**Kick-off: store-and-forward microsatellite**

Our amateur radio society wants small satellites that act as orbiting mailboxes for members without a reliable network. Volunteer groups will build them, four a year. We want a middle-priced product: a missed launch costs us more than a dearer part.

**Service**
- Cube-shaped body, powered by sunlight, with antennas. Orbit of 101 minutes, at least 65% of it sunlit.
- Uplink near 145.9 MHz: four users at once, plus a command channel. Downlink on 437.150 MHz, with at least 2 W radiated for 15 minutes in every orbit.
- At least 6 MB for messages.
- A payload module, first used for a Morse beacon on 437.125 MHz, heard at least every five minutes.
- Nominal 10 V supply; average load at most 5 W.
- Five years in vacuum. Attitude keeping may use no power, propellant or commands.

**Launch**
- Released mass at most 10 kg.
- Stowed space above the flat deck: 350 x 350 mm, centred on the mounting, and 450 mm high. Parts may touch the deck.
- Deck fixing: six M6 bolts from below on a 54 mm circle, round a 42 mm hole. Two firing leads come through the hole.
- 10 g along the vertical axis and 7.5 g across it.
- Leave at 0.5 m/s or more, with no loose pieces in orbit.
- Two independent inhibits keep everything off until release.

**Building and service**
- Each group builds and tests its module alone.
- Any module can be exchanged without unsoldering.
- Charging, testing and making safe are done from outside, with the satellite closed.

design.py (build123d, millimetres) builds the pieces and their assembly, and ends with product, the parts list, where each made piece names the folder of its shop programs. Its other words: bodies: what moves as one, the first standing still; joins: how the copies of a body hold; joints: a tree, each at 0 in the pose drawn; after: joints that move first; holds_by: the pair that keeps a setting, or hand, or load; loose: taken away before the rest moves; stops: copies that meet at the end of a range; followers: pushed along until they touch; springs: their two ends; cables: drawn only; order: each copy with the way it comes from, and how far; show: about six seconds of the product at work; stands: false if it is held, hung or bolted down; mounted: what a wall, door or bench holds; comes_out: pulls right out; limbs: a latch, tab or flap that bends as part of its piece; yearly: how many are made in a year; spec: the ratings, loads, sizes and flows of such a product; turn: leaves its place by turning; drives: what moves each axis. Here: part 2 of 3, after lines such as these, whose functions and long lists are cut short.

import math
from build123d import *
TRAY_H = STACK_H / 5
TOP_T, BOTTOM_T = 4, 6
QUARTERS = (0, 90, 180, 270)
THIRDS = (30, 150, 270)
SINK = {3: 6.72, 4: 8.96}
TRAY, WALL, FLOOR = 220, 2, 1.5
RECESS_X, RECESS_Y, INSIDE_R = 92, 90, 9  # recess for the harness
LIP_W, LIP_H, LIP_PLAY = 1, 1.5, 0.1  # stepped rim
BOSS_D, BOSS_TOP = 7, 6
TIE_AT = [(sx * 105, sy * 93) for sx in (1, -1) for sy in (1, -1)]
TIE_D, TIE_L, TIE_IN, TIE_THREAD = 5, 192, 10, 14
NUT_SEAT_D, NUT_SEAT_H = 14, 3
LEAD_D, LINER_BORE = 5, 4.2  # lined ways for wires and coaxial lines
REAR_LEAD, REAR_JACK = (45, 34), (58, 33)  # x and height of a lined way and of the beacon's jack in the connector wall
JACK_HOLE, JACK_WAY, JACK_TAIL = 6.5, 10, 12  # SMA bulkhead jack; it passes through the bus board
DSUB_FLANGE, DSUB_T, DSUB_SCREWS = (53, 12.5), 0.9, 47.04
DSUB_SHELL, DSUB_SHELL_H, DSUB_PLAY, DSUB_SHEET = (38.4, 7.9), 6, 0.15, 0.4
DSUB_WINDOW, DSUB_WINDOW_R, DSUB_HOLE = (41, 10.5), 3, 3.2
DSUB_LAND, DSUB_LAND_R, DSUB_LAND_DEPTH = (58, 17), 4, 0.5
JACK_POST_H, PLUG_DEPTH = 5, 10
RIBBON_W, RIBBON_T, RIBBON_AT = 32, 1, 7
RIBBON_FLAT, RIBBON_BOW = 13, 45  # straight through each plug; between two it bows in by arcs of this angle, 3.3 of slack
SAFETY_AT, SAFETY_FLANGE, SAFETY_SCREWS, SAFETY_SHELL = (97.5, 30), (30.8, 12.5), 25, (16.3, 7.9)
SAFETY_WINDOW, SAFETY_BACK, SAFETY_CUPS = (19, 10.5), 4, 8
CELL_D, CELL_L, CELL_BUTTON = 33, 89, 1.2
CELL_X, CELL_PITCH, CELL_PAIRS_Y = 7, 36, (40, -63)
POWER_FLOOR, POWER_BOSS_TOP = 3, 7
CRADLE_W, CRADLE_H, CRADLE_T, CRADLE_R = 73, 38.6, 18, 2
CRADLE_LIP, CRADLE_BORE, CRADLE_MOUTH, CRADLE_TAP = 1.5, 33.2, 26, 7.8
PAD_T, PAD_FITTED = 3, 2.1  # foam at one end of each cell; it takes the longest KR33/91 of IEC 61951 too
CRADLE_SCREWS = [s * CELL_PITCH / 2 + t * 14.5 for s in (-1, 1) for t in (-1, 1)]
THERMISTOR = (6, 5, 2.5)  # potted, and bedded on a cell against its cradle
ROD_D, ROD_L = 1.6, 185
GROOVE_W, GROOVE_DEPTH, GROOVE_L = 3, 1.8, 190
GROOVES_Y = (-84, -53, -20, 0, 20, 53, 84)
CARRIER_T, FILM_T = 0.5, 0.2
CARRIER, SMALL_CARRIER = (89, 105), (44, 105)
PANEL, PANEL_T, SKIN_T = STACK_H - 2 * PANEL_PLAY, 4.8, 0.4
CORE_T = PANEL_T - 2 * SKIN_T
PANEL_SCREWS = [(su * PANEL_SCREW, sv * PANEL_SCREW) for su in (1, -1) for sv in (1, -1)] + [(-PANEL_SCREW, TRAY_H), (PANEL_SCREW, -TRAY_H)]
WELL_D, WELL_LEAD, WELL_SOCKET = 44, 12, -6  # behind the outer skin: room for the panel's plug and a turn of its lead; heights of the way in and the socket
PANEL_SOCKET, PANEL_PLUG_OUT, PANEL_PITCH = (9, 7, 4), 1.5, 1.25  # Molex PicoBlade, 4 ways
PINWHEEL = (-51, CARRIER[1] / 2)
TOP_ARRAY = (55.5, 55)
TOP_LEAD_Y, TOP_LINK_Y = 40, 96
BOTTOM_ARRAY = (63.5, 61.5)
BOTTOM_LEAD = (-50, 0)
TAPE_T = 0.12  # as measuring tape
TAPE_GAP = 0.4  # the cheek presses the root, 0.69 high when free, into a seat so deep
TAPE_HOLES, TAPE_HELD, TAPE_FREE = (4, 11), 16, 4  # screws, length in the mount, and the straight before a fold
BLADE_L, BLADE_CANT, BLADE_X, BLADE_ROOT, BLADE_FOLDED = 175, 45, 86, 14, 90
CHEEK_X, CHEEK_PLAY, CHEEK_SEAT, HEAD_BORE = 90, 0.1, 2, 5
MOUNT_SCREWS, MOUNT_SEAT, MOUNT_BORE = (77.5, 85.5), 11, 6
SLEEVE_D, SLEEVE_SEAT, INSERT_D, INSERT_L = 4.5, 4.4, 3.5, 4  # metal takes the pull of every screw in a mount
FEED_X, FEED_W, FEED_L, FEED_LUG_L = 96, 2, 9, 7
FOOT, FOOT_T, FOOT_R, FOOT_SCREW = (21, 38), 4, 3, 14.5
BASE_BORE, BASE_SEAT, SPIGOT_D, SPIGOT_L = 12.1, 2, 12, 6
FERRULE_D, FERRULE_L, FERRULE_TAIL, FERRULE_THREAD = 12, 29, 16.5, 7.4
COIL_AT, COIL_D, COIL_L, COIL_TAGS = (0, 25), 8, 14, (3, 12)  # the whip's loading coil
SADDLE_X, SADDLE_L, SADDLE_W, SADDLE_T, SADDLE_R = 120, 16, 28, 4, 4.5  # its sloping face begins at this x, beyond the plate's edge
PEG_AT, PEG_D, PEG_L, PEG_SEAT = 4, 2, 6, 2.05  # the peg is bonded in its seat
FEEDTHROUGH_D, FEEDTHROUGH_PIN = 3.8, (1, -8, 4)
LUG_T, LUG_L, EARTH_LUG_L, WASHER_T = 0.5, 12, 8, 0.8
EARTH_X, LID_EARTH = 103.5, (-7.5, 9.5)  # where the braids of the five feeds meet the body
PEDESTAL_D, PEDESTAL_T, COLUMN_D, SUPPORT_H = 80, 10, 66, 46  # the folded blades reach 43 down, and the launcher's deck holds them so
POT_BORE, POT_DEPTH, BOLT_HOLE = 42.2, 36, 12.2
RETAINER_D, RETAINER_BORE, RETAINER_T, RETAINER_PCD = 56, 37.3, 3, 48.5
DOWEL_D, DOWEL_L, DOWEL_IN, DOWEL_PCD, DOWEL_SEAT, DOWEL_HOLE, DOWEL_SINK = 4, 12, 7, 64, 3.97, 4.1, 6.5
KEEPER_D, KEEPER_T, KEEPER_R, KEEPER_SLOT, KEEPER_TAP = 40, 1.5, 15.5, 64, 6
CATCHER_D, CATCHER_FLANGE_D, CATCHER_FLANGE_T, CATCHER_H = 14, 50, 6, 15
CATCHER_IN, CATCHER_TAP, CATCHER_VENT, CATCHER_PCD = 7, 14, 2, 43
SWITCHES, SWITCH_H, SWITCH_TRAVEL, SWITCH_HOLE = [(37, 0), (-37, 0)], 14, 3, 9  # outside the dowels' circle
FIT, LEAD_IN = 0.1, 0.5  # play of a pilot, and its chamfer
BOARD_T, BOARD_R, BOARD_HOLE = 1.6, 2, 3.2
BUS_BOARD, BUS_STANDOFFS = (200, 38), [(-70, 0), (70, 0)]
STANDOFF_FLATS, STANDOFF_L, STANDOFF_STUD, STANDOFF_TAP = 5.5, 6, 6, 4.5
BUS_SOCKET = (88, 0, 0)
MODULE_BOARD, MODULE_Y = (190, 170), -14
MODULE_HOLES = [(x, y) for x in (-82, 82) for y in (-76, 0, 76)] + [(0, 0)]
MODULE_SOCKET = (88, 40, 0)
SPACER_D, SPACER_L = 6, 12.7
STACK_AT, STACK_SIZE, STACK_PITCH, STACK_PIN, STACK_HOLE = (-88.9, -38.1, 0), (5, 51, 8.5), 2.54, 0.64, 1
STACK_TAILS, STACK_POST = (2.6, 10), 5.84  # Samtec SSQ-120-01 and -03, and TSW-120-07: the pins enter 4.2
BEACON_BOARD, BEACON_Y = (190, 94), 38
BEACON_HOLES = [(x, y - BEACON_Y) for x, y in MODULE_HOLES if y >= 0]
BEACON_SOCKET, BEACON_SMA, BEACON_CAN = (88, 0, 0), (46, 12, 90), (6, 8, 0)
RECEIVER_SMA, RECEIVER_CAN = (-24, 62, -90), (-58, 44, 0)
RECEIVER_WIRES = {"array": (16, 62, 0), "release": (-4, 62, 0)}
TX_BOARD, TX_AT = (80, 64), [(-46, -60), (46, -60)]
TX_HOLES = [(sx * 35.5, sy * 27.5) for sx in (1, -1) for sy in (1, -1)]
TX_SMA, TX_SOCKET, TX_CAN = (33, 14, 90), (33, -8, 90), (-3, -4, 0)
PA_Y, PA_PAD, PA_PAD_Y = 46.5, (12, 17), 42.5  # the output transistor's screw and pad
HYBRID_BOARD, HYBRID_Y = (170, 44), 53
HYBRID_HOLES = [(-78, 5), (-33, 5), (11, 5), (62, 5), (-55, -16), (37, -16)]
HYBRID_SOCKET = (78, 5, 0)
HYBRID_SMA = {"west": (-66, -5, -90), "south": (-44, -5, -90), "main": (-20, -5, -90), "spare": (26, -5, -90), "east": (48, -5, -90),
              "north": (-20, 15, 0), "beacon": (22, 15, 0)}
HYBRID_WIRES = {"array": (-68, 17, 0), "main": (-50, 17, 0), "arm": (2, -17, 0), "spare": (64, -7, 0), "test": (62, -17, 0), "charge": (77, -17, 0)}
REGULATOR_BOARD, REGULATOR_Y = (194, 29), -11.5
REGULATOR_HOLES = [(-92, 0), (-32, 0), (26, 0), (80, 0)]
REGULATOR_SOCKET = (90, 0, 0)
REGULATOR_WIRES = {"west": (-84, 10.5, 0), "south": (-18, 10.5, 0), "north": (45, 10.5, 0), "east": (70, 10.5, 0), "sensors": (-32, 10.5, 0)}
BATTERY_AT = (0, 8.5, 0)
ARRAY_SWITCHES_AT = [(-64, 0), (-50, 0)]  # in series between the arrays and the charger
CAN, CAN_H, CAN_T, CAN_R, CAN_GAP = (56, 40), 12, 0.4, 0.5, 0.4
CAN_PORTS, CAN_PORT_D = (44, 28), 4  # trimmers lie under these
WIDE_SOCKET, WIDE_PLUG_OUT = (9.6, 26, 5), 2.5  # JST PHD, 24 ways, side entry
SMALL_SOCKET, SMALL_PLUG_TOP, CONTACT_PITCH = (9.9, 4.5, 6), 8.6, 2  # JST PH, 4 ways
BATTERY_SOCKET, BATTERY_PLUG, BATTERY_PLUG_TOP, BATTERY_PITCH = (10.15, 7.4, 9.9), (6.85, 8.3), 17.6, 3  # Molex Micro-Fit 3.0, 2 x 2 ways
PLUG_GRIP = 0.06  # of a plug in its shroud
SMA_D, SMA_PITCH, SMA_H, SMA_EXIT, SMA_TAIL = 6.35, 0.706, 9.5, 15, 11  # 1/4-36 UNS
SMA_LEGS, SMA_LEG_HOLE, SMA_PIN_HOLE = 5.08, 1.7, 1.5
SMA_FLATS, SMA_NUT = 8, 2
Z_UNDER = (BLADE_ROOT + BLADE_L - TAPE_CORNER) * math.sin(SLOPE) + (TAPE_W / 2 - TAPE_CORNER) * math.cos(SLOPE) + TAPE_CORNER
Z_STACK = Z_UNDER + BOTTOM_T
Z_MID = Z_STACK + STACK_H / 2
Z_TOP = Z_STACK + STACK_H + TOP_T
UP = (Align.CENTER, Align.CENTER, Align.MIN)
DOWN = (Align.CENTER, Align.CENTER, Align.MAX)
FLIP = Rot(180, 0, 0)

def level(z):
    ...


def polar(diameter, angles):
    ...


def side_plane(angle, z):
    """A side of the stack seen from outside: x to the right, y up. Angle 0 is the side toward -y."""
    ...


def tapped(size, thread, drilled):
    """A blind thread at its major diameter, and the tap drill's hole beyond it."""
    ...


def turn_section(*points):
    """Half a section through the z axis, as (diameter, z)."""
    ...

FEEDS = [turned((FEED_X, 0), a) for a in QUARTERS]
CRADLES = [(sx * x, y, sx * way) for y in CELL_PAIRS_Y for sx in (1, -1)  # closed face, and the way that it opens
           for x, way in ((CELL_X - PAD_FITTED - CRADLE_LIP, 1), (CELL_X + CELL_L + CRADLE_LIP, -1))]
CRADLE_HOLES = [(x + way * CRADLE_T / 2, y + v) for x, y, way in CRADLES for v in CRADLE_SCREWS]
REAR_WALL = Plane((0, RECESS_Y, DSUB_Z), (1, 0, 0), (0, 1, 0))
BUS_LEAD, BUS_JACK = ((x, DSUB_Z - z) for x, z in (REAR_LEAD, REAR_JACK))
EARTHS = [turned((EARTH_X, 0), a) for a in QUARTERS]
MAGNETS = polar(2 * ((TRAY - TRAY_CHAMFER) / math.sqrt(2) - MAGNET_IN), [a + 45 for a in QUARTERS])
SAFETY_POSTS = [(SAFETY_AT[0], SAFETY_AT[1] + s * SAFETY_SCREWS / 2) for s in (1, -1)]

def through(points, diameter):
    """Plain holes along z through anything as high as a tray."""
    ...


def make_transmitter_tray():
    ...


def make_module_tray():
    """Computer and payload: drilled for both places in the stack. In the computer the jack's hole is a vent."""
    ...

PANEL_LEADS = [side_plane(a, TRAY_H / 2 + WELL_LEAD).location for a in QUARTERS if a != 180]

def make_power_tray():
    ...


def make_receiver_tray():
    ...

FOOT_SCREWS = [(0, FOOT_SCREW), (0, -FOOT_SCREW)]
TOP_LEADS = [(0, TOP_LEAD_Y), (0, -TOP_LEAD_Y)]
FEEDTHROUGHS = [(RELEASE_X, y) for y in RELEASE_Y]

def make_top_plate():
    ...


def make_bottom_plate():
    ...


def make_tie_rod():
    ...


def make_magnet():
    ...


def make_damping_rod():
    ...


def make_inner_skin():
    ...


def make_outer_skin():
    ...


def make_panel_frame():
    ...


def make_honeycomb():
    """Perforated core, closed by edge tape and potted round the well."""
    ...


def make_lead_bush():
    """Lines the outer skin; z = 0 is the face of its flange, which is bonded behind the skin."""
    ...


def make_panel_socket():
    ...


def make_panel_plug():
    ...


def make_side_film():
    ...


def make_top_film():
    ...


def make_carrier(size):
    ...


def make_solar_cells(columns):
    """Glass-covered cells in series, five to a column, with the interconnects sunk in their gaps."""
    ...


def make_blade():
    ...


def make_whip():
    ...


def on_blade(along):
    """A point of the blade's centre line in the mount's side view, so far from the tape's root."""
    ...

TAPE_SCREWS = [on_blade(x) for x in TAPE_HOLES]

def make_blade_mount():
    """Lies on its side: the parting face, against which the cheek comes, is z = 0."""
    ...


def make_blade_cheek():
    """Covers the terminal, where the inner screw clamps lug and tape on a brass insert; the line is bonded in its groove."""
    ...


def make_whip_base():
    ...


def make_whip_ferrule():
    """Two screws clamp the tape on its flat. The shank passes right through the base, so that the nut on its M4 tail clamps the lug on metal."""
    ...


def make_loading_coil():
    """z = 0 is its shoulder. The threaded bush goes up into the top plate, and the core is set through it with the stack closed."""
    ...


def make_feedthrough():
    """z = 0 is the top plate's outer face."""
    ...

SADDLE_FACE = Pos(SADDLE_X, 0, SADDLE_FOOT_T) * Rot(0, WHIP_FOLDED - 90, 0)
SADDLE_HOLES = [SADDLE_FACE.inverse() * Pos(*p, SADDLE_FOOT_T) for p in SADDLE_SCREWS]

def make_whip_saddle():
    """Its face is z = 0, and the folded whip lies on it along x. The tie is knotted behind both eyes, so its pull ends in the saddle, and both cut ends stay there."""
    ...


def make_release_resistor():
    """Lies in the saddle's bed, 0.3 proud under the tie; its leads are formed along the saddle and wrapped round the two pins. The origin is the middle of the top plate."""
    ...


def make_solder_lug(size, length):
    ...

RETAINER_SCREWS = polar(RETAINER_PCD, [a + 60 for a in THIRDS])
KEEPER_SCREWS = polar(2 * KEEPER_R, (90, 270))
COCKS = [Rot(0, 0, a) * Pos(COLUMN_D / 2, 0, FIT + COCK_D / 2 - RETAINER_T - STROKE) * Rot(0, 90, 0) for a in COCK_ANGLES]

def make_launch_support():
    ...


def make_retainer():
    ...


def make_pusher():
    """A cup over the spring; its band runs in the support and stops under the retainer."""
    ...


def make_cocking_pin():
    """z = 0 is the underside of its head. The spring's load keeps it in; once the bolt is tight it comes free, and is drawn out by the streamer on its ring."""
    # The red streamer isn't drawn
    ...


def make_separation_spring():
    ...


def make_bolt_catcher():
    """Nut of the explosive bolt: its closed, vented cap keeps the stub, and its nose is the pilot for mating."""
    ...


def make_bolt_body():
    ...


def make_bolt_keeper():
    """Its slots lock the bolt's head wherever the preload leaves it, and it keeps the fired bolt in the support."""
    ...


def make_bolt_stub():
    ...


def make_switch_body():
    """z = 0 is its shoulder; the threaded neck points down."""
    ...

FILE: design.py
def make_switch_plunger():
    with BuildPart() as part:
        Cylinder(3 / 2, 12, align=UP)
        fillet(part.edges().sort_by(Axis.Z)[0], 1)
        with Locations((0, 0, 12)):
            Cylinder(5 / 2, 1.5, align=DOWN)
    return part.part


SAFETY_CONTACTS = [((k - 2) * 2.77, -1.42) for k in range(5)] + [((k - 1.5) * 2.77, 1.42) for k in range(4)]


def make_safety_socket():
    """z = 0 is the back of its flange, and the shell points to +z. It takes the safety plug or the test cable, and is empty in flight."""
    with BuildPart() as part:
        with BuildSketch():
            RectangleRounded(*SAFETY_FLANGE, 1)
            with GridLocations(SAFETY_SCREWS, 0, 2, 1):
                Circle(DSUB_HOLE / 2, mode=Mode.SUBTRACT)
        extrude(amount=DSUB_T)
        extrude(d_shell(0, SAFETY_SHELL), DSUB_T + DSUB_SHELL_H)
        extrude(d_shell(0.5, SAFETY_SHELL), -SAFETY_BACK)
        with Locations(*SAFETY_CONTACTS):
            Cylinder(0.8, SAFETY_CUPS, align=DOWN)
            with Locations((0, 0, DSUB_T)):
                Cylinder(0.55, DSUB_SHELL_H, align=UP, mode=Mode.SUBTRACT)
    return part.part


# ======== Battery

def cradle_outline():
    with BuildSketch() as outline:
        RectangleRounded(CRADLE_W, CRADLE_H, CRADLE_R)
    return outline.sketch


def make_cell_cradle():
    """Cups one end of two cells; z = 0 is the closed face, and -y stands on the tray's floor."""
    with BuildPart() as part:
        extrude(cradle_outline(), CRADLE_T)
        with Locations(*[(s * CELL_PITCH / 2, 0, CRADLE_T) for s in (1, -1)]):
            CounterBoreHole(CRADLE_MOUTH / 2, CRADLE_BORE / 2, CRADLE_T - CRADLE_LIP)
        chamfer(part.faces().sort_by(Axis.Z)[-1].inner_wires().edges(), LEAD_IN)
        with Locations(*[Pos(x, -CRADLE_H / 2, CRADLE_T / 2) * Rot(90, 0, 0) for x in CRADLE_SCREWS]):
            add(tapped(3, CRADLE_TAP, CRADLE_TAP + 0.8), mode=Mode.SUBTRACT)
    return part.part


def pad_outline():
    with BuildSketch() as outline:
        Circle(CELL_D / 2)
        Circle(CRADLE_MOUTH / 2, mode=Mode.SUBTRACT)
    return outline.sketch


def make_cell_pad():
    with BuildPart() as part:
        extrude(pad_outline(), PAD_T)
    return part.part


def make_battery_cell():
    # The turn of tape that makes it tight in its cups isn't drawn
    with BuildPart() as part:
        Cylinder(CELL_D / 2, CELL_L)
        fillet(part.edges().filter_by(GeomType.CIRCLE), 1)
        Cylinder(5, CELL_L / 2 + CELL_BUTTON, align=UP)
    return part.part


def make_cell_thermistor():
    """Along x; z = 0 is the cell's skin."""
    with BuildPart() as part:
        with Locations((0, 0, THERMISTOR[2] - 0.5)):
            Box(*THERMISTOR, align=DOWN)
        with Locations((0, 0, -CELL_D / 2)):
            Cylinder(CELL_D / 2, CELL_L, rotation=(0, 90, 0), mode=Mode.SUBTRACT)
    return part.part


# ======== Boards and what stands on them

def board(size, holes, jacks=(), stacked=False):
    with BuildPart() as part:
        with BuildSketch():
            RectangleRounded(*size, BOARD_R)
            with Locations(*holes):
                Circle(BOARD_HOLE / 2, mode=Mode.SUBTRACT)
            if stacked:
                with Locations(STACK_AT[:2]), GridLocations(STACK_PITCH, STACK_PITCH, 2, 20):
                    Circle(STACK_HOLE / 2, mode=Mode.SUBTRACT)
            for x, y, _ in jacks:
                with Locations((x, y)):
                    Circle(SMA_PIN_HOLE / 2, mode=Mode.SUBTRACT)
                    with GridLocations(SMA_LEGS, SMA_LEGS, 2, 2):
                        Circle(SMA_LEG_HOLE / 2, mode=Mode.SUBTRACT)
        extrude(amount=BOARD_T)
    return part.part


def make_bus_board():
    with BuildPart() as part:
        add(board(BUS_BOARD, BUS_STANDOFFS))
        add(through([BUS_LEAD], LEAD_D), mode=Mode.SUBTRACT)
        add(through([BUS_JACK], JACK_WAY), mode=Mode.SUBTRACT)
    return part.part


def make_transmitter_board():
    return board(TX_BOARD, TX_HOLES, jacks=[TX_SMA])


def make_hybrid_board():
    return board(HYBRID_BOARD, HYBRID_HOLES, jacks=HYBRID_SMA.values())


def make_processor_board():
    return board(MODULE_BOARD, MODULE_HOLES, stacked=True)


def make_memory_board():
    return board(MODULE_BOARD, MODULE_HOLES, stacked=True)


def make_regulator_board():
    return board(REGULATOR_BOARD, REGULATOR_HOLES)


def make_beacon_board():
    return board(BEACON_BOARD, BEACON_HOLES, jacks=[BEACON_SMA])


def make_receiver_board():
    return board(MODULE_BOARD, MODULE_HOLES, jacks=[RECEIVER_SMA])


CAN_BEND = CAN_R + CAN_T


def make_shield_can():
    """Four flanges bent down from the lid; the open corners vent it."""
    with BuildPart() as part:
        for (span, width), plane in ((CAN, Plane.XZ), (CAN[::-1], Plane.YZ)):
            with BuildSketch(plane) as channel:
                Rectangle(span, CAN_H, align=(Align.CENTER, Align.MIN))
                fillet(channel.vertices().group_by(Axis.Y)[-1], CAN_BEND)
                with BuildSketch(mode=Mode.SUBTRACT) as room:
                    Rectangle(span - 2 * CAN_T, CAN_H - CAN_T, align=(Align.CENTER, Align.MIN))
                    fillet(room.vertices().group_by(Axis.Y)[-1], CAN_R)
            extrude(amount=width / 2 - CAN_BEND - CAN_GAP, both=True)
        with GridLocations(*CAN_PORTS, 2, 2):
            Cylinder(CAN_PORT_D / 2, CAN_H, align=UP, mode=Mode.SUBTRACT)
    return part.part


def make_output_transistor():
    """TO-220, lying on its tab; the origin is its screw hole and the leads point to -y."""
    with BuildPart() as part:
        with Locations((0, -4.7)):
            Box(10, 15, 1.3, align=UP)
        with Locations((0, -7.9)):
            Box(10, 8.6, 4.5, align=UP)
        with Locations((0, -16, BOARD_T)):
            with GridLocations(2.54, 0, 3, 1):
                Box(0.8, 8, 0.5, align=UP)
        add(through([(0, 0)], 3.6), mode=Mode.SUBTRACT)
    return part.part


def make_array_switch():
    """TO-252, soldered flat to its board; the leads point to -y."""
    with BuildPart() as part:
        Box(6.6, 6.1, 2.3, align=UP)
        with Locations((0, 3)):
            Box(5.2, 2, 0.5, align=UP)
        with Locations((0, -4.3)):
            with GridLocations(4.58, 0, 2, 1):
                Box(0.8, 3.6, 0.5, align=UP)
    return part.part


def make_stack_connector(tail):
    """Stands on its board; long tails pass through it into the socket below."""
    with BuildPart() as part:
        Box(*STACK_SIZE, align=UP)
        with GridLocations(STACK_PITCH, STACK_PITCH, 2, 20):
            Box(STACK_PIN, STACK_PIN, tail, align=DOWN)
            with Locations((0, 0, STACK_SIZE[2])):
                Box(STACK_HOLE, STACK_HOLE, STACK_POST, align=DOWN, mode=Mode.SUBTRACT)
    return part.part


def make_stack_header():
    """Hangs under its board, whose underside is z = 0."""
    with BuildPart() as part:
        Box(*STACK_SIZE[:2], STACK_PITCH, align=DOWN)
        with Locations((0, 0, STACK_TAILS[0])), GridLocations(STACK_PITCH, STACK_PITCH, 2, 20):
            Box(STACK_PIN, STACK_PIN, STACK_TAILS[0] + STACK_PITCH + STACK_POST, align=DOWN)
    return part.part


def wide_plug_nose(grip=0.0):
    """The keyed part of a 24-way plug that its socket grips."""
    with BuildPart() as part:
        with Locations((WIDE_SOCKET[0] / 2 - 3, 0, 0.6)):
            Box(6, WIDE_SOCKET[1] - 2 + grip, 3.6, align=UP)
            Box(6, 3, WIDE_SOCKET[2] - 0.6, align=UP)
    return part.part


def make_wide_socket():
    with BuildPart() as part:
        Box(*WIDE_SOCKET, align=UP)
        add(wide_plug_nose(), mode=Mode.SUBTRACT)
    return part.part


def make_wide_plug():
    with BuildPart() as part:
        add(wide_plug_nose(PLUG_GRIP))
        with Locations(((WIDE_SOCKET[0] + WIDE_PLUG_OUT) / 2, 0, 0.3)):
            Box(WIDE_PLUG_OUT, WIDE_SOCKET[1], WIDE_SOCKET[2] - 0.3, align=UP)
    return part.part


def small_plug_nose(grip=0.0):
    with BuildPart() as part:
        with Locations((0, 0, SMALL_SOCKET[2])):
            Box(SMALL_SOCKET[0] - 1.2 + grip, SMALL_SOCKET[1] - 1.2, 4.5, align=DOWN)
            Box(2, SMALL_SOCKET[1] / 2, 4.5, align=(Align.CENTER, Align.MIN, Align.MAX))
    return part.part


def make_small_socket():
    with BuildPart() as part:
        Box(*SMALL_SOCKET, align=UP)
        add(small_plug_nose(), mode=Mode.SUBTRACT)
    return part.part


def make_small_plug():
    with BuildPart() as part:
        add(small_plug_nose(PLUG_GRIP))
        with Locations((0, 0, SMALL_PLUG_TOP)):
            Box(*SMALL_SOCKET[:2], SMALL_PLUG_TOP - SMALL_SOCKET[2], align=DOWN)
    return part.part


def battery_plug_nose(grip=0.0):
    with BuildPart() as part:
        with Locations((0, 0, BATTERY_SOCKET[2])):
            Box(2 * BATTERY_PITCH + grip, 2 * BATTERY_PITCH - 0.6, 6.5, align=DOWN)
            Box(2, BATTERY_SOCKET[1] / 2, 6.5, align=(Align.CENTER, Align.MIN, Align.MAX))
    return part.part


def make_battery_socket():
    with BuildPart() as part:
        Box(*BATTERY_SOCKET, align=UP)
        add(battery_plug_nose(), mode=Mode.SUBTRACT)
    return part.part


def make_battery_plug():
    with BuildPart() as part:
        add(battery_plug_nose(PLUG_GRIP))
        with Locations((0, 0, BATTERY_PLUG_TOP)):
            Box(*BATTERY_PLUG, BATTERY_PLUG_TOP - BATTERY_SOCKET[2], align=DOWN)
    return part.part


def make_sma_jack():
    with BuildPart() as part:
        Box(7, 7, 1.7, align=UP)
        Cylinder(SMA_D / 2, SMA_H, align=UP)
    return part.part


def make_bulkhead_jack():
    """z = 0 is the wall's outer face; the line is crimped into the tail."""
    with BuildPart() as part:
        with BuildSketch(level(-WALL)):
            RegularPolygon(SMA_FLATS / 2, 6, major_radius=False)
        extrude(amount=-SMA_NUT)
        with Locations((0, 0, -WALL)):
            Cylinder(SMA_D / 2, WALL + SMA_H, align=UP)
            Cylinder(1.6, JACK_TAIL, align=DOWN)
    return part.part


def make_sma_plug():
    """Right-angle crimp plug; the line leaves along +x."""
    with BuildPart() as part:
        with BuildSketch(level(5)):
            RegularPolygon(SMA_FLATS / 2, 6, major_radius=False)
        extrude(amount=7)
        with Locations((0, 0, SMA_EXIT)):
            Box(6, 6, 6)
            Cylinder(1.6, SMA_TAIL, rotation=(0, 90, 0), align=UP)
        Cylinder(SMA_D / 2, SMA_H, align=UP, mode=Mode.SUBTRACT)
    return part.part


def d_shell(grow, size=DSUB_SHELL):
    with BuildSketch() as shell:
        Trapezoid(size[0] + 1 + 2 * grow, size[1] + 2 * grow, 80)
        fillet(shell.vertices(), 2.5 + grow)
    return shell.sketch


DSUB_TAIL = STANDOFF_L
DSUB_CONTACTS = [((k - 6) * 2.77, -1.42) for k in range(13)] + [((k - 5.5) * 2.77, 1.42) for k in range(12)]


def make_bus_socket():
    """z = 0 is the face of its flange, and the shell points to +z."""
    with BuildPart() as part:
        with BuildSketch():
            RectangleRounded(*DSUB_FLANGE, 1)
        extrude(amount=-DSUB_T)
        extrude(d_shell(0), DSUB_SHELL_H)
        extrude(d_shell(1), -DSUB_TAIL)
        with GridLocations(DSUB_SCREWS, 0, 2, 1):
            Cylinder(5.5 / 2, DSUB_TAIL, align=DOWN)
            Cylinder(3 / 2, DSUB_TAIL, align=DOWN, mode=Mode.SUBTRACT)
        with Locations(*DSUB_CONTACTS):
            Cylinder(0.55, DSUB_SHELL_H, align=UP, mode=Mode.SUBTRACT)
    return part.part


def make_bus_plug():
    """z = 0 is the face of its flange; the flat cable passes through along y."""
    with BuildPart() as part:
        with BuildSketch():
            RectangleRounded(*DSUB_FLANGE, 1)
            with GridLocations(DSUB_SCREWS, 0, 2, 1):
                Circle(DSUB_HOLE / 2, mode=Mode.SUBTRACT)
        extrude(amount=DSUB_T)
        Box(39, 11, PLUG_DEPTH, align=UP)
        extrude(d_shell(DSUB_PLAY + DSUB_SHEET), -DSUB_SHELL_H)
        extrude(d_shell(DSUB_PLAY), -DSUB_SHELL_H, mode=Mode.SUBTRACT)
        with Locations(*DSUB_CONTACTS):
            Cylinder(0.5, DSUB_SHELL_H - 1, align=DOWN)
        with Locations((0, 0, RIBBON_AT)):
            Box(RIBBON_W, 20, RIBBON_T, mode=Mode.SUBTRACT)
    return part.part


def make_flat_cable():
    """Along y; it bows toward -z between the plugs, so that each can be mated or pulled alone."""
    radius = (TRAY_H - RIBBON_FLAT) / (4 * math.sin(math.radians(RIBBON_BOW)))
    with BuildPart() as part:
        with BuildSketch(Plane.YZ):
            with BuildLine():
                ends = []
                for side in (RIBBON_T / 2, -RIBBON_T / 2):
                    start = Vector(-2 * TRAY_H - RIBBON_FLAT / 2, side)
                    run = Line(start, start + (RIBBON_FLAT, 0))
                    for _ in range(4):
                        for r, angle in ((radius + side, -RIBBON_BOW), (radius - side, 2 * RIBBON_BOW), (radius + side, -RIBBON_BOW)):
                            run = JernArc(run @ 1, run % 1, r, angle)
                        run = Line(run @ 1, run @ 1 + (RIBBON_FLAT, 0))
                    ends.append((start, run @ 1))
                for a, b in zip(*ends):
                    Line(a, b)
            make_face()
        extrude(amount=RIBBON_W / 2, both=True)
    return part.part


def make_standoff():
    """Stands on its board; the stud passes through the wall."""
    with BuildPart() as part:
        with BuildSketch():
            RegularPolygon(STANDOFF_FLATS / 2, 6, major_radius=False)
        extrude(amount=STANDOFF_L)
        Cylinder(3 / 2, STANDOFF_L + STANDOFF_STUD, align=UP)
        Cylinder(3 / 2, STANDOFF_TAP, align=UP, mode=Mode.SUBTRACT)
    return part.part


def make_jack_post():
    with BuildPart() as part:
        with BuildSketch():
            RegularPolygon(4.75 / 2, 6, major_radius=False)
        extrude(amount=JACK_POST_H)
        Cylinder(3 / 2, 6, align=DOWN)
        with Locations((0, 0, JACK_POST_H)):
            Cylinder(3 / 2, 4, align=DOWN, mode=Mode.SUBTRACT)
    return part.part


# ======== Standard parts

KEY = {2.5: 2, 3: 2.5}


def socket_for(key, top, depth):
    with BuildPart() as part:
        with BuildSketch(level(top)):
            RegularPolygon(key / 2, 6, major_radius=False)
        extrude(amount=-depth)
    return part.part


def make_cap_screw(size, length):
    with BuildPart() as part:
        Cylinder((size * 2 - 0.5) / 2, size, align=UP)
        Cylinder(size / 2, length, align=DOWN)
        add(socket_for(KEY[size], size, size / 2), mode=Mode.SUBTRACT)
    return part.part


def make_flat_screw(size, length):
    with BuildPart() as part:
        revolve(turn_section((0, -length), (size, -length), (size, (size - SINK[size]) / 2), (SINK[size], 0), (0, 0)), Axis.Z)
        add(socket_for(size / 2 + 0.5, 0, 0.44 * size), mode=Mode.SUBTRACT)
    return part.part


def make_button_screw(size, length):
    with BuildPart() as part:
        with BuildSketch(Plane.XZ):
            with BuildLine():
                rim, crown = (0.95 * size, 0.25), (0.4 * size, 0.55 * size)
                Polyline(crown, (0, crown[1]), (0, -length), (size / 2, -length), (size / 2, 0), (rim[0], 0), rim)
                RadiusArc(crown, rim, size)
            make_face()
        revolve(axis=Axis.Z)
        add(socket_for(size / 2 + 0.5, 0.55 * size, 0.35 * size), mode=Mode.SUBTRACT)
    return part.part


def make_insert():
    with BuildPart() as part:
        Cylinder(INSERT_D / 2, INSERT_L, align=DOWN)
        Cylinder(2.5 / 2, INSERT_L, align=DOWN, mode=Mode.SUBTRACT)
    return part.part


def make_nut(size, flats, height, collar=0.0):
    with BuildPart() as part:
        with BuildSketch():
            RegularPolygon(flats / 2, 6, major_radius=False)
        extrude(amount=height)
        if collar:
            Cylinder(flats / 2 - 0.3, height + collar, align=UP)
        add(through([(0, 0)], size), mode=Mode.SUBTRACT)
    return part.part


def make_ring(bore, outside, height):
    with BuildPart() as part:
        Cylinder(outside / 2, height, align=UP)
        Cylinder(bore / 2, height, align=UP, mode=Mode.SUBTRACT)
    return part.part


def make_dowel(diameter, length):
    with BuildPart() as part:
        Cylinder(diameter / 2, length, align=UP)
        chamfer(part.edges().filter_by(GeomType.CIRCLE), diameter / 10)
    return part.part


# ======== Places

def lift(z):
    return Pos(0, 0, z)


def on(frame, spot):
    """A part that stands on a board."""
    return frame * Pos(spot[0], spot[1], BOARD_T) * Rot(0, 0, spot[2] if len(spot) > 2 else 0)


UNDER, TOP = lift(Z_UNDER), lift(Z_TOP)
TRAYS = [lift(Z_STACK + k * TRAY_H) for k in range(5)]
WALLS = [t * REAR_WALL.location for t in TRAYS]
SIDES = [side_plane(a, Z_MID).location for a in QUARTERS]
MOUNTS = [UNDER * Rot(0, 0, a) * Rot(90, 0, 0) for a in QUARTERS]
BLADES = [m * Location((*on_blade(0), -TAPE_GAP), (0, 0, -BLADE_CANT)) for m in MOUNTS]
FEED_LUGS = [b * Pos(TAPE_HOLES[0], 0, TAPE_T) * Rot(0, 0, 180) for b in BLADES]
FERRULE = TOP * lift(BASE_SEAT)
WHIP = FERRULE * Plane((0, 0, FERRULE_L - TAPE_HELD), (0, 0, 1), (1, 0, 0)).location
LUG = TOP * lift(-SPIGOT_L) * Rot(0, 0, 90) * FLIP
COIL = TOP * Pos(*COIL_AT, -TOP_T)
SADDLE = TOP * SADDLE_FACE
SUB_PANELS = ([s * Rot(0, 0, a) * Pos(*PINWHEEL, PANEL_T + FILM_T) for s in SIDES for a in QUARTERS]
              + [TOP * Pos(sx * TOP_ARRAY[0], sy * TOP_ARRAY[1], FILM_T) for sy in (1, -1) for sx in (1, -1)])
SMALL_PANELS = [UNDER * Rot(0, 0, a) * Pos(*BOTTOM_ARRAY) * FLIP for a in QUARTERS]
PANEL_SOCKETS = [s * Pos(0, WELL_SOCKET, PANEL_T - SKIN_T) for s in SIDES]
SAFETY = UNDER * Pos(*SAFETY_AT) * Rot(0, 0, 90) * FLIP
CELL_Z = POWER_FLOOR + CRADLE_H / 2
CELL_ROWS = [(y + s * CELL_PITCH / 2, 1 if s * y < 0 else -1) for y in CELL_PAIRS_Y for s in (1, -1)]  # y, and the way that plus points
THERMISTORS = [TRAYS[2] * Pos(PAD_FITTED + CRADLE_LIP - CELL_X - CRADLE_T - THERMISTOR[0] / 2, y, CELL_Z) * Rot(math.copysign(90, y), 0, 0) * lift(CELL_D / 2) for y, _ in CELL_ROWS[1:3]]

BUS_BOARDS = [w * lift(-WALL - STANDOFF_L - BOARD_T) for w in WALLS]
TX_BOARDS = [TRAYS[0] * Pos(x, y, BOSS_TOP) for x, y in TX_AT]
HYBRID = TRAYS[0] * Pos(0, HYBRID_Y, BOSS_TOP)
*MEMORIES, PROCESSOR = [TRAYS[1] * Pos(0, MODULE_Y, BOSS_TOP + k * (BOARD_T + SPACER_L)) for k in range(3)]
REGULATOR = TRAYS[2] * Pos(0, REGULATOR_Y, POWER_BOSS_TOP)
BEACON = TRAYS[3] * Pos(0, MODULE_Y + BEACON_Y, BOSS_TOP)
RECEIVER = TRAYS[4] * Pos(0, MODULE_Y, BOSS_TOP)

# What stands on which board: the board's copy, then the place
WIDE = ([(f"Bus board-{k + 1}", on(b, BUS_SOCKET)) for k, b in enumerate(BUS_BOARDS)]
        + [("Hybrid board-1", on(HYBRID, HYBRID_SOCKET)), ("Processor board-1", on(PROCESSOR, MODULE_SOCKET)), ("Regulator board-1", on(REGULATOR, REGULATOR_SOCKET)),
           ("Beacon board-1", on(BEACON, BEACON_SOCKET)), ("Receiver board-1", on(RECEIVER, MODULE_SOCKET))])
SMALL = ([(f"Transmitter board-{k + 1}", on(b, TX_SOCKET)) for k, b in enumerate(TX_BOARDS)] + [("Hybrid board-1", on(HYBRID, s)) for s in HYBRID_WIRES.values()]
         + [("Regulator board-1", on(REGULATOR, s)) for s in REGULATOR_WIRES.values()] + [("Receiver board-1", on(RECEIVER, s)) for s in RECEIVER_WIRES.values()])
BATTERY = [("Regulator board-1", on(REGULATOR, BATTERY_AT))]
ARRAY_SWITCHES = [("Regulator board-1", on(REGULATOR, p)) for p in ARRAY_SWITCHES_AT]
COAX = ([(f"Transmitter board-{k + 1}", on(b, TX_SMA)) for k, b in enumerate(TX_BOARDS)] + [("Hybrid board-1", on(HYBRID, s)) for s in HYBRID_SMA.values()]
        + [("Beacon board-1", on(BEACON, BEACON_SMA)), ("Receiver board-1", on(RECEIVER, RECEIVER_SMA))])
CANS = ([(f"Transmitter board-{k + 1}", on(b, TX_CAN)) for k, b in enumerate(TX_BOARDS)]
        + [("Beacon board-1", on(BEACON, BEACON_CAN)), ("Receiver board-1", on(RECEIVER, RECEIVER_CAN))])
BOARD_SCREWS = ([(f"Transmitter board-{k + 1}", on(b, h)) for k, b in enumerate(TX_BOARDS) for h in TX_HOLES]
                + [(f"Transmitter board-{k + 1}", b * Pos(0, PA_Y, 1.3)) for k, b in enumerate(TX_BOARDS)]
                + [(name, on(b, h)) for name, b, holes in (("Hybrid board-1", HYBRID, HYBRID_HOLES), ("Regulator board-1", REGULATOR, REGULATOR_HOLES),
                                                           ("Beacon board-1", BEACON, BEACON_HOLES), ("Receiver board-1", RECEIVER, MODULE_HOLES)) for h in holes])
JACK_POSTS = [w * Pos(s * DSUB_SCREWS / 2, 0, -DSUB_LAND_DEPTH) for w in WALLS for s in (1, -1)]
WALL_LINERS = [(2, TRAYS[2] * f) for f in PANEL_LEADS] + [(k, WALLS[k] * Pos(*BUS_LEAD)) for k in (0, 2)]  # the tray, then the mouth of the hole
BULKHEADS = {k: WALLS[k] * Pos(*BUS_JACK) * Rot(0, 0, turn) for k, turn in ((0, -90), (3, 90))}
EARTH_LUGS = ([TRAYS[0] * Pos(x, y, FLOOR * (y < RECESS_Y)) * Rot(0, 0, a + 90) for (x, y), a in zip(EARTHS, QUARTERS)]
              + [TOP * Pos(*LID_EARTH, -TOP_T) * Rot(0, 0, 100) * FLIP])
PLUG_Z = JACK_POST_H - DSUB_LAND_DEPTH


if __name__ == "__main__":
    module_tray, tie_rod, magnet, damping_rod = make_module_tray(), make_tie_rod(), make_magnet(), make_damping_rod()
    inner_skin, outer_skin, panel_frame, honeycomb = make_inner_skin(), make_outer_skin(), make_panel_frame(), make_honeycomb()
    lead_bush, side_film, top_film = make_lead_bush(), make_side_film(), make_top_film()

    carrier, cells, small_carrier, small_cells = make_carrier(CARRIER), make_solar_cells(4), make_carrier(SMALL_CARRIER), make_solar_cells(2)
    blade, blade_mount, blade_cheek = make_blade(), make_blade_mount(), make_blade_cheek()
    cradle, cell_pad, battery_cell = make_cell_cradle(), make_cell_pad(), make_battery_cell()
    bus_board, tx_board, memory_board, can = make_bus_board(), make_transmitter_board(), make_memory_board(), make_shield_can()
    transistor, standoff, bus_socket, bus_plug, jack_post = make_output_transistor(), make_standoff(), make_bus_socket(), make_bus_plug(), make_jack_post()
    wide_socket, wide_plug, small_socket, small_plug = make_wide_socket(), make_wide_plug(), make_small_socket(), make_small_plug()
    sma_jack, sma_plug, dowel, array_switch = make_sma_jack(), make_sma_plug(), make_dowel(DOWEL_D, DOWEL_L), make_array_switch()
    wall_liner, lid_liner, floor_liner = (make_ring(LINER_BORE, LEAD_D - FIT, length) for length in (WALL, TOP_T, BOTTOM_T + FLOOR))
    bulkhead_jack, bulkhead_nut, earth_lug = make_bulkhead_jack(), make_nut(SMA_D, SMA_FLATS, SMA_NUT), make_solder_lug(3, EARTH_LUG_L)
    spacer, washer, lock_nut, m3_nut = make_ring(BOARD_HOLE, SPACER_D, SPACER_L), make_ring(5.3, 10, 1), make_nut(5, 8, 4.7, 1.5), make_nut(3, 5.5, 2.4)
    insert, sleeve, feed_lug, feedthrough = make_insert(), make_ring(BOARD_HOLE, SLEEVE_D, MOUNT_SEAT), make_solder_lug(2.5, FEED_LUG_L), make_feedthrough()
    panel_socket, panel_plug, thermistor = make_panel_socket(), make_panel_plug(), make_cell_thermistor()
    switch_body, switch_plunger, button_m3x10, cocking_pin = make_switch_body(), make_switch_plunger(), make_button_screw(3, 10), make_cocking_pin()
    m3x4, m3x5, m3x6, m3x12, m3x16, m3x35 = (make_cap_screw(3, length) for length in (4, 5, 6, 12, 16, 35))
    m25x5, m25x6, flat_m3x8, flat_m3x10, flat_m4x12 = make_cap_screw(2.5, 5), make_cap_screw(2.5, 6), make_flat_screw(3, 8), make_flat_screw(3, 10), make_flat_screw(4, 12)

    assembly = Compound(children=[
        UNDER * make_bottom_plate(),  # Bottom plate-1
        TRAYS[0] * make_transmitter_tray(),  # Transmitter tray-1
        *[TRAYS[k] * module_tray for k in (1, 3)],  # Module tray
        TRAYS[2] * make_power_tray(),  # Power tray-1
        TRAYS[4] * make_receiver_tray(),  # Receiver tray-1
        TOP * lift(-TOP_T) * make_top_plate(),  # Top plate-1
        *[TOP * Pos(*p) * flat_m4x12 for p in TIE_AT],  # Top screw
        *[TRAYS[4] * Pos(*p, TIE_IN - TIE_L) * tie_rod for p in TIE_AT],  # Tie rod
        *[UNDER * Pos(*p, NUT_SEAT_H) * FLIP * washer for p in TIE_AT],  # Tie washer
        *[UNDER * Pos(*p, NUT_SEAT_H - 1) * FLIP * lock_nut for p in TIE_AT],  # Tie nut
        *[t * Pos(*p, LIP_H + LIP_PLAY) * magnet for t in TRAYS for p in MAGNETS],  # Magnet
        *[TRAYS[2] * Pos(0, y, GROOVE_DEPTH - ROD_D / 2) * Rot(0, 90, 0) * damping_rod for y in GROOVES_Y],  # Damping rod

        *[s * inner_skin for s in SIDES],  # Inner skin
        *[s * lift(SKIN_T) * panel_frame for s in SIDES],  # Panel frame
        *[s * lift(SKIN_T) * honeycomb for s in SIDES],  # Honeycomb core
        *[s * lift(SKIN_T + CORE_T) * outer_skin for s in SIDES],  # Outer skin
        *[s * lift(PANEL_T - SKIN_T) * lead_bush for s in SIDES],  # Lead bush
        *[p * panel_socket for p in PANEL_SOCKETS],  # Panel socket
        *[p * panel_plug for p in PANEL_SOCKETS],  # Panel plug
        *[s * lift(PANEL_T) * side_film for s in SIDES],  # Side film
        *[s * Pos(*p, SKIN_T + CORE_T) * button_m3x10 for s in SIDES for p in PANEL_SCREWS],  # Panel screw
        *[TOP * Rot(0, 0, a) * top_film for a in (0, 180)],  # Top film
        *[p * lift(-WALL) * wall_liner for _, p in WALL_LINERS],  # Wall liner
        *[TOP * Pos(*p, -TOP_T) * lid_liner for p in TOP_LEADS],  # Lid liner
        *[UNDER * Pos(*p, FIT) * floor_liner for p in FEEDS + [BOTTOM_LEAD]],  # Floor liner
        *[p * carrier for p in SUB_PANELS],  # Cell carrier
        *[p * lift(CARRIER_T) * cells for p in SUB_PANELS],  # Solar cells
        *[p * small_carrier for p in SMALL_PANELS],  # Small cell carrier
        *[p * lift(CARRIER_T) * small_cells for p in SMALL_PANELS],  # Small solar cells

        *[m * blade_mount for m in MOUNTS],  # Blade mount
        *[m * blade_cheek for m in MOUNTS],  # Blade cheek
        *[b * blade for b in BLADES],  # Blade
        *[b * Pos(x, 0) * insert for b in BLADES for x in TAPE_HOLES],  # Tape insert
        *[p * feed_lug for p in FEED_LUGS],  # Feed lug
        *[p * lift(LUG_T) * m25x5 for p in FEED_LUGS],  # Feed screw
        *[m * Pos(*TAPE_SCREWS[1], CHEEK_SEAT) * m25x6 for m in MOUNTS],  # Tape screw
        *[m * Pos(x, 0) * Rot(90, 0, 0) * sleeve for m in MOUNTS for x in MOUNT_SCREWS],  # Mount sleeve
        *[m * Pos(x, -MOUNT_SEAT) * Rot(90, 0, 0) * m3x16 for m in MOUNTS for x in MOUNT_SCREWS],  # Mount screw
        TOP * make_whip_base(),  # Whip base-1
        FERRULE * make_whip_ferrule(),  # Whip ferrule-1
        WHIP * make_whip(),  # Whip-1
        *[WHIP * Pos(x, 0, TAPE_T) * m25x5 for x in TAPE_HOLES],  # Feed screw
        LUG * make_solder_lug(4, LUG_L),  # Solder lug-1
        LUG * lift(LUG_T) * make_ring(4.3, 9, WASHER_T),  # Whip washer-1
        LUG * lift(LUG_T + WASHER_T) * make_nut(4, 7, 3.2, 1.8),  # Whip nut-1
        COIL * make_loading_coil(),  # Loading coil-1
        *[TOP * Pos(*p) * feedthrough for p in FEEDTHROUGHS],  # Feed-through
        SADDLE * make_whip_saddle(),  # Whip saddle-1
        SADDLE * Pos(PEG_AT, 0, -SADDLE_T) * make_dowel(PEG_D, PEG_L),  # Saddle peg-1
        *[SADDLE * p * flat_m3x8 for p in SADDLE_HOLES],  # Saddle screw
        TOP * make_release_resistor(),  # Release resistor-1
        *[TOP * Pos(*p, FOOT_T) * flat_m3x8 for p in FOOT_SCREWS],  # Foot screw
        *[p * earth_lug for p in EARTH_LUGS],  # Earth lug
        *[p * lift(LUG_T) * m3x6 for p in EARTH_LUGS[:4]],  # Earth screw
        EARTH_LUGS[4] * lift(LUG_T) * m3x4,  # Lid earth screw-1

        *[TRAYS[2] * Plane((x, y, CELL_Z), (0, way, 0), (way, 0, 0)).location * cradle for x, y, way in CRADLES],  # Cell cradle
        *[TRAYS[2] * Pos(sx * (CELL_X + CELL_L / 2), y, CELL_Z) * Rot(0, 90 * way, 0) * battery_cell for y, way in CELL_ROWS for sx in (1, -1)],  # Battery cell
        *[TRAYS[2] * Pos(sx * (CELL_X - PAD_FITTED), y, CELL_Z) * Rot(0, 90 * sx, 0) * cell_pad for y, _ in CELL_ROWS for sx in (1, -1)],  # Cell pad
        *[TRAYS[2] * Pos(*p) * FLIP * flat_m3x10 for p in CRADLE_HOLES],  # Cradle screw
        *[p * thermistor for p in THERMISTORS],  # Cell thermistor

        *[b * bus_board for b in BUS_BOARDS],  # Bus board
        *[on(b, p) * standoff for b in BUS_BOARDS for p in BUS_STANDOFFS],  # Standoff
        *[b * Pos(*p) * FLIP * m3x5 for b in BUS_BOARDS for p in BUS_STANDOFFS],  # Bus board screw
        *[w * Pos(*p) * m3_nut for w in WALLS for p in BUS_STANDOFFS],  # Standoff nut
        *[w * lift(-WALL) * bus_socket for w in WALLS],  # Bus socket
        *[p * jack_post for p in JACK_POSTS],  # Jack post
        *[w * lift(PLUG_Z) * bus_plug for w in WALLS],  # Bus plug
        WALLS[2] * lift(PLUG_Z + RIBBON_AT) * make_flat_cable(),  # Flat cable-1
        *[p * lift(JACK_POST_H + DSUB_T) * m3x4 for p in JACK_POSTS],  # Jack screw
        *[b * tx_board for b in TX_BOARDS],  # Transmitter board
        *[b * Pos(0, PA_Y) * transistor for b in TX_BOARDS],  # Output transistor
        HYBRID * make_hybrid_board(),  # Hybrid board-1
        *[b * memory_board for b in MEMORIES],  # Memory board
        PROCESSOR * make_processor_board(),  # Processor board-1
        on(MEMORIES[0], STACK_AT) * make_stack_connector(STACK_TAILS[0]),  # Stack socket-1
        on(MEMORIES[1], STACK_AT) * make_stack_connector(STACK_TAILS[1]),  # Stack connector-1
        PROCESSOR * Pos(*STACK_AT) * make_stack_header(),  # Stack header-1
        *[on(b, h) * spacer for b in MEMORIES for h in MODULE_HOLES],  # Spacer
        *[on(PROCESSOR, h) * m3x35 for h in MODULE_HOLES],  # Computer screw
        REGULATOR * make_regulator_board(),  # Regulator board-1
        BEACON * make_beacon_board(),  # Beacon board-1
        RECEIVER * make_receiver_board(),  # Receiver board-1
        *[p * m3x6 for _, p in BOARD_SCREWS],  # Board screw
        *[p * can for _, p in CANS],  # Shield can
        *[p * wide_socket for _, p in WIDE],  # Module socket
        *[p * wide_plug for _, p in WIDE],  # Module plug
        *[p * small_socket for _, p in SMALL],  # Wire socket
        *[p * small_plug for _, p in SMALL],  # Wire plug
        on(REGULATOR, BATTERY_AT) * make_battery_socket(),  # Battery socket-1
        on(REGULATOR, BATTERY_AT) * make_battery_plug(),  # Battery plug-1
        *[p * array_switch for _, p in ARRAY_SWITCHES],  # Array switch
        *[p * sma_jack for _, p in COAX],  # SMA jack
        *[p * sma_plug for _, p in COAX],  # SMA plug
        *[p * bulkhead_jack for p in BULKHEADS.values()],  # Bulkhead jack
        *[p * bulkhead_nut for p in BULKHEADS.values()],  # Bulkhead nut
        *[p * sma_plug for p in BULKHEADS.values()],  # SMA plug

        TRAYS[0] * lift(FLOOR) * make_bolt_catcher(),  # Bolt catcher-1
        *[TRAYS[0] * Pos(*p, FLOOR + CATCHER_FLANGE_T) * m3x12 for p in polar(CATCHER_PCD, THIRDS)],  # Catcher screw
        *[TRAYS[0] * Pos(*p, FLOOR) * switch_body for p in SWITCHES],  # Separation switch
        *[UNDER * Pos(*p) * switch_plunger for p in SWITCHES],  # Switch plunger
        SAFETY * make_safety_socket(),  # Safety socket-1
        *[UNDER * Pos(*p, -DSUB_T) * FLIP * jack_post for p in SAFETY_POSTS],  # Jack post
        UNDER * make_launch_support(),  # Launch support-1
        *[UNDER * Pos(*p, -DOWEL_IN) * dowel for p in polar(DOWEL_PCD, THIRDS)],  # Dowel
        UNDER * lift(-POT_DEPTH) * make_separation_spring(),  # Separation spring-1
        UNDER * make_pusher(),  # Pusher-1
        UNDER * lift(-RETAINER_T) * make_retainer(),  # Retainer-1
        *[UNDER * Pos(*p, -FIT) * flat_m3x8 for p in RETAINER_SCREWS],  # Retainer screw
        *[UNDER * p * cocking_pin for p in COCKS],  # Cocking pin
        UNDER * make_bolt_body(),  # Explosive bolt-1
        UNDER * make_bolt_stub(),  # Bolt stub-1
        UNDER * lift(-SUPPORT_H - KEEPER_T) * make_bolt_keeper(),  # Bolt keeper-1
        *[UNDER * Pos(*p, -SUPPORT_H - KEEPER_T) * FLIP * m3x6 for p in KEEPER_SCREWS],  # Keeper screw
    ])


# ======== Wiring

def spot(frame, x=0.0, y=0.0, z=0.0):
    return (frame * Pos(x, y, z)).position


def wire(d, finish, *corners):
    """A wire on the satellite, bent at a little over three diameters. The silicone that stakes it along its way isn't drawn."""
    ways = [(b - a).normalized() for a, b in zip(corners, corners[1:])]
    marks = [(corners[0], ways[0])]
    for corner, before, after in zip(corners[1:], ways, ways[1:]):
        reach = 3.3 * d * math.tan(math.radians(before.get_angle(after)) / 2)
        marks += [(corner - before * reach, before), (corner + after * reach, after)] if reach > 0.2 else [(corner, (before + after).normalized())]
    marks.append((corners[-1], ways[-1]))
    return {"d": d, "finish": finish, "through": [["satellite", [round(v, 2) for v in p], [round(v, 3) for v in way]] for p, way in marks]}


COAX_D, SIGNAL_D, ARRAY_D, POWER_D, BRAID_D = 1.8, 1, 0.6, 1.3, 0.8  # RG178; AWG 24, 28 and 22; its braid, twisted
RED, BLACK, WHITE, BROWN, TEAL = "red plastic", "black plastic", "white plastic", "#b07a4a plastic", "#2f6f7c plastic"
FEED_LENGTH = 305  # 230 degrees at 437.15 MHz: it turns a blade's 87 + j46 ohm into 50 - j42, and a coil on the hybrid board takes off the rest
FEED_TRACKS = {"east": 100, "north": 15, "west": 64, "south": 79}  # what the hybrid board's tracks give of that, in mm of RG178
WHIP_LINE = 240  # 61 degrees at 145.9 MHz: it turns the tuned whip's 15 ohm into 49 + j63, and the receiver's series trimmer takes off the rest
LOOP_Y = -70  # service loops let the top plate be laid aside with its leads plugged in
LANE_X = 104.5  # module leads run along the right wall
hybrid_sma = {name: on(HYBRID, s) for name, s in HYBRID_SMA.items()}
hybrid_wires = {name: on(HYBRID, s) for name, s in HYBRID_WIRES.items()}
regulator_wires = {name: on(REGULATOR, s) for name, s in REGULATOR_WIRES.items()}
receiver_wires = {name: on(RECEIVER, s) for name, s in RECEIVER_WIRES.items()}


def contact(socket, k, above=0.0):
    """Contact k of a 4-way plug, or a point so far above it."""
    return spot(socket, (k - 1.5) * CONTACT_PITCH, 0, SMALL_PLUG_TOP + above)


def into(socket, k, above):
    return [contact(socket, k, above), contact(socket, k)]


def tail(jack, out):
    """From an SMA plug, straight on for so far."""
    return [spot(jack, SMA_TAIL, 0, SMA_EXIT), spot(jack, SMA_TAIL + out, 0, SMA_EXIT)]


def module_leads():
    """From each bus board to its tray's module: twenty-four wires, drawn as five."""
    rear = WIDE_SOCKET[0] / 2 + WIDE_PLUG_OUT
    for (_, start), (_, end) in zip(WIDE[:5], WIDE[5:]):
        below = end.position.Z < start.position.Z
        for k, finish in enumerate((RED, BLACK, WHITE, WHITE, WHITE)):
            a, b = spot(start, rear, (2 - k) * (4 if below else -4), 2.5), spot(end, rear, (2 - k) * 4, 2.5)
            x = LANE_X + (k - 2) * 0.8
            yield wire(SIGNAL_D, finish, a, Vector(x, a.Y, a.Z), Vector(x, a.Y - 7, a.Z), Vector(x, b.Y + 7, b.Z), Vector(x, b.Y, b.Z), b)


def side_arrays():
    """Two strings a side: a link between two sub-panels, and the ends through the bush to the panel's socket.
    The lead from the regulator lies once round the well, so that the panel can be lifted 80 off the stack and unplugged."""
    t, face, edge = TRAYS[2], PANEL_T + FILM_T + ARRAY_D / 2, -PINWHEEL[0] - CARRIER[0] / 2
    z, low, rear = TRAY_H / 2 + WELL_LEAD, 1.6, WELL_SOCKET - PANEL_SOCKET[1] - PANEL_PLUG_OUT
    for side, name in zip(SIDES, ("south", "east", "north", "west")):
        for a in (0, 180):
            yield wire(ARRAY_D, TEAL, spot(side * Rot(0, 0, a), -edge, 84, face), spot(side * Rot(0, 0, a), 0, 84, face))
        for k, a in enumerate(QUARTERS):
            f, u, r = side * Rot(0, 0, a), (k - 1.5) * PANEL_PITCH, WELL_D / 2 - 1 - 0.7 * k
            shift = spot(f, -0.8, 0.4) - side.position
            yield wire(ARRAY_D, TEAL, spot(f, -edge, 0.4, face + 0.3), spot(f, -0.8, 0.4, face + 0.3), spot(f, -0.8, 0.4, low), spot(side, u, WELL_SOCKET, low))
            turn = [spot(side, *p, low + 0.6) for p in [(u, rear), (u, -r), *polar(2 * r, range(-45, 181, 45))]] + [spot(side, 0, WELL_LEAD, low + 0.6) + shift]
            way = {"south": [(0, -22, z)], "east": [(102, 0, z)], "west": [(-102, 0, z)],
                   "north": [(0, 107, z), (32, 107, z), (REAR_LEAD[0], 100, REAR_LEAD[1]), (REAR_LEAD[0], 75, REAR_LEAD[1]),
                             (REAR_LEAD[0], 67, 40.8), (REAR_LEAD[0], 14, 40.8)]}[name]
            yield wire(ARRAY_D, TEAL, *turn, *[spot(t, *p) + shift for p in way], *into(regulator_wires[name], k, 4 + 0.5 * k))


def end_arrays():
    """Two strings on top and one underneath; they reach the regulator over the bus."""
    x, z, plug = TOP_ARRAY[0] - CARRIER[0] / 2, FILM_T + ARRAY_D / 2, receiver_wires["array"]
    for j, (_, y) in enumerate(TOP_LEADS):
        yield wire(ARRAY_D, TEAL, *(spot(TOP, s * x, math.copysign(TOP_LINK_Y, y), z) for s in (-1, 1)))
        for k, s in enumerate((-1, 1)):
            yield wire(ARRAY_D, TEAL, spot(TOP, s * x, y, z + 0.3), spot(TOP, s * 0.5, y, z + 0.3), spot(TOP, s * 0.5, y, -16 - j), spot(TOP, 26 + s - 3 * j, y, -16 - j),
                       spot(TOP, 26 + s - 3 * j, LOOP_Y + s, -16 - j), spot(TOP, contact(plug, 2 * j + k).X, LOOP_Y + s, -22 - j), *into(plug, 2 * j + k, 6))
    x, end, z = BOTTOM_ARRAY[0] - SMALL_CARRIER[0] / 2, BOTTOM_ARRAY[1] - SMALL_CARRIER[1] / 2, -ARRAY_D - 0.2
    for a in (0, 180, 270):
        yield wire(ARRAY_D, TEAL, spot(UNDER * Rot(0, 0, a), x, -BOTTOM_LEAD[0], z), spot(UNDER * Rot(0, 0, a), -end, -BOTTOM_LEAD[0], z))
    for k, (y, s) in enumerate(((x, 0.5), (-end, -0.5))):
        yield wire(ARRAY_D, TEAL, spot(UNDER, BOTTOM_LEAD[0], y, z), spot(UNDER, BOTTOM_LEAD[0], s, z), spot(TRAYS[0], BOTTOM_LEAD[0], s, 30 + k),
                   *into(hybrid_wires["array"], 3 * k, 13 + k))


def battery_wires():
    """Two groups of four cells in series; the regulator joins the groups, and reads a thermistor on each."""
    t, loop = TRAYS[2], CELL_X + CELL_L + 5.8
    tip = lambda sx, y, way, outer: spot(t, sx * (CELL_X + CELL_L * outer) + way * CELL_BUTTON * ((sx == way) == bool(outer)), y, CELL_Z)
    for j, pair in enumerate((CELL_ROWS[:2], CELL_ROWS[2:])):
        far, near = sorted(pair, key=lambda row: row[1])
        yield wire(POWER_D, RED, tip(1, *far, 0), tip(-1, *far, 0))
        for k, sx in enumerate((-1, 1)):
            plug = [spot(on(REGULATOR, BATTERY_AT), sx * BATTERY_PITCH / 2, (0.5 - j) * BATTERY_PITCH, BATTERY_PLUG_TOP + run) for run in (7, 0)]
            yield wire(POWER_D, RED, tip(sx, *far, 1), spot(t, sx * loop, far[0], CELL_Z), spot(t, sx * loop, near[0], CELL_Z), tip(sx, *near, 1))
            yield wire(POWER_D, RED if sx < 0 else BLACK, tip(sx, *near, 0), spot(t, sx, near[0], CELL_Z), *plug)
            yield wire(ARRAY_D, WHITE, *(spot(THERMISTORS[j], -THERMISTOR[0] / 2 - run, sx, 1.2) for run in (0, 4)), *into(regulator_wires["sensors"], 2 * j + k, 5.1))


def transmitter_wires():
    """Supply, return, data and key of each transmitter; a pair to each separation switch; eight wires to the safety socket."""
    for board_at, name in zip(TX_BOARDS, ("main", "spare")):
        for k, finish in enumerate((RED, BLACK, WHITE, WHITE)):
            yield wire(SIGNAL_D, finish, *into(on(board_at, TX_SOCKET), k, 16 + k)[::-1], *into(hybrid_wires[name], k, 16 + k))
    for j, (x, y) in enumerate(SWITCHES):
        for k in range(2):
            yield wire(SIGNAL_D, (WHITE, BLACK)[k], *(spot(TRAYS[0], x, y + 4 * k - 2, z) for z in (FLOOR + SWITCH_H, 25 - 1.2 * k)), *into(hybrid_wires["arm"], 2 * (1 - j) + k, 8.8 - 1.2 * k))
    for n, cup in enumerate(SAFETY_CONTACTS[:8]):
        name, k = ("test", "charge")[n // 4], n % 4
        yield wire(SIGNAL_D, WHITE, spot(SAFETY, *cup, -SAFETY_CUPS), spot(SAFETY, *cup, -BOTTOM_T - 22 - n), *into(hybrid_wires[name], k, 6 + n))


def release_wires():
    """From the receiver board to the pins of the whip's release resistor."""
    for k, (x, y) in enumerate(FEEDTHROUGHS):
        run = [(x, y, FEEDTHROUGH_PIN[1]), (x, y, -18 - k), (70 + 2 * k, LOOP_Y - 4, -18 - k), (contact(receiver_wires["release"], 3 * k).X, LOOP_Y - 4, -18 - k)]
        yield wire(SIGNAL_D, (RED, BLACK)[k], *(spot(TOP, *p) for p in run), *into(receiver_wires["release"], 3 * k, 8))


def trimmed(corners, length):
    """The coaxial line through corners(loop) that has this length."""
    short, long = 0, 150
    while long - short > 0.5:
        line = wire(COAX_D, BROWN, *corners(loop := (short + long) / 2))
        marks = [mark[1] for mark in line["through"]]
        short, long = (loop, long) if sum(map(math.dist, marks, marks[1:])) < length else (short, loop)
    return line


def blade_feeds():
    """With their tracks all four have one electrical length, so the hybrid board alone gives the phases. Each core is soldered to its blade's lug."""
    t, (x, z), high = TRAYS[0], REAR_LEAD, 28
    down = lambda a, top: [spot(t * Rot(0, 0, a), FEED_X, -FEED_W / 2, top), spot(UNDER * Rot(0, 0, a), FEED_X, -FEED_W / 2, -FEED_L)]
    at = lambda level, *points: [spot(t, *p, level) for p in points]
    ways = {"east": lambda loop: at(high, (50, 14), (52, -loop), (72, -loop)) + down(0, high),
            "north": lambda loop: at(z, (10, 56), (10, 44 - loop), (x, 44 - loop), (x, FEED_X + 1)) + at(8, (x, FEED_X + 1)) + down(90, 8),
            "west": lambda loop: at(high, (-64, 14), (-62, -loop), (-80, -loop)) + down(180, high),
            "south": lambda loop: at(high, (-44, 14), (-40 - loop, -FEED_X)) + down(270, high)}
    for name, way in ways.items():
        yield trimmed(lambda loop: tail(hybrid_sma[name], 7) + way(loop), FEED_LENGTH - FEED_TRACKS[name])
    for lug, a in zip(EARTH_LUGS, QUARTERS):
        yield wire(BRAID_D, "tin", spot(lug, EARTH_LUG_L - 1, 0, LUG_T + BRAID_D / 2), spot(t * Rot(0, 0, a), FEED_X, 0, 3.5))
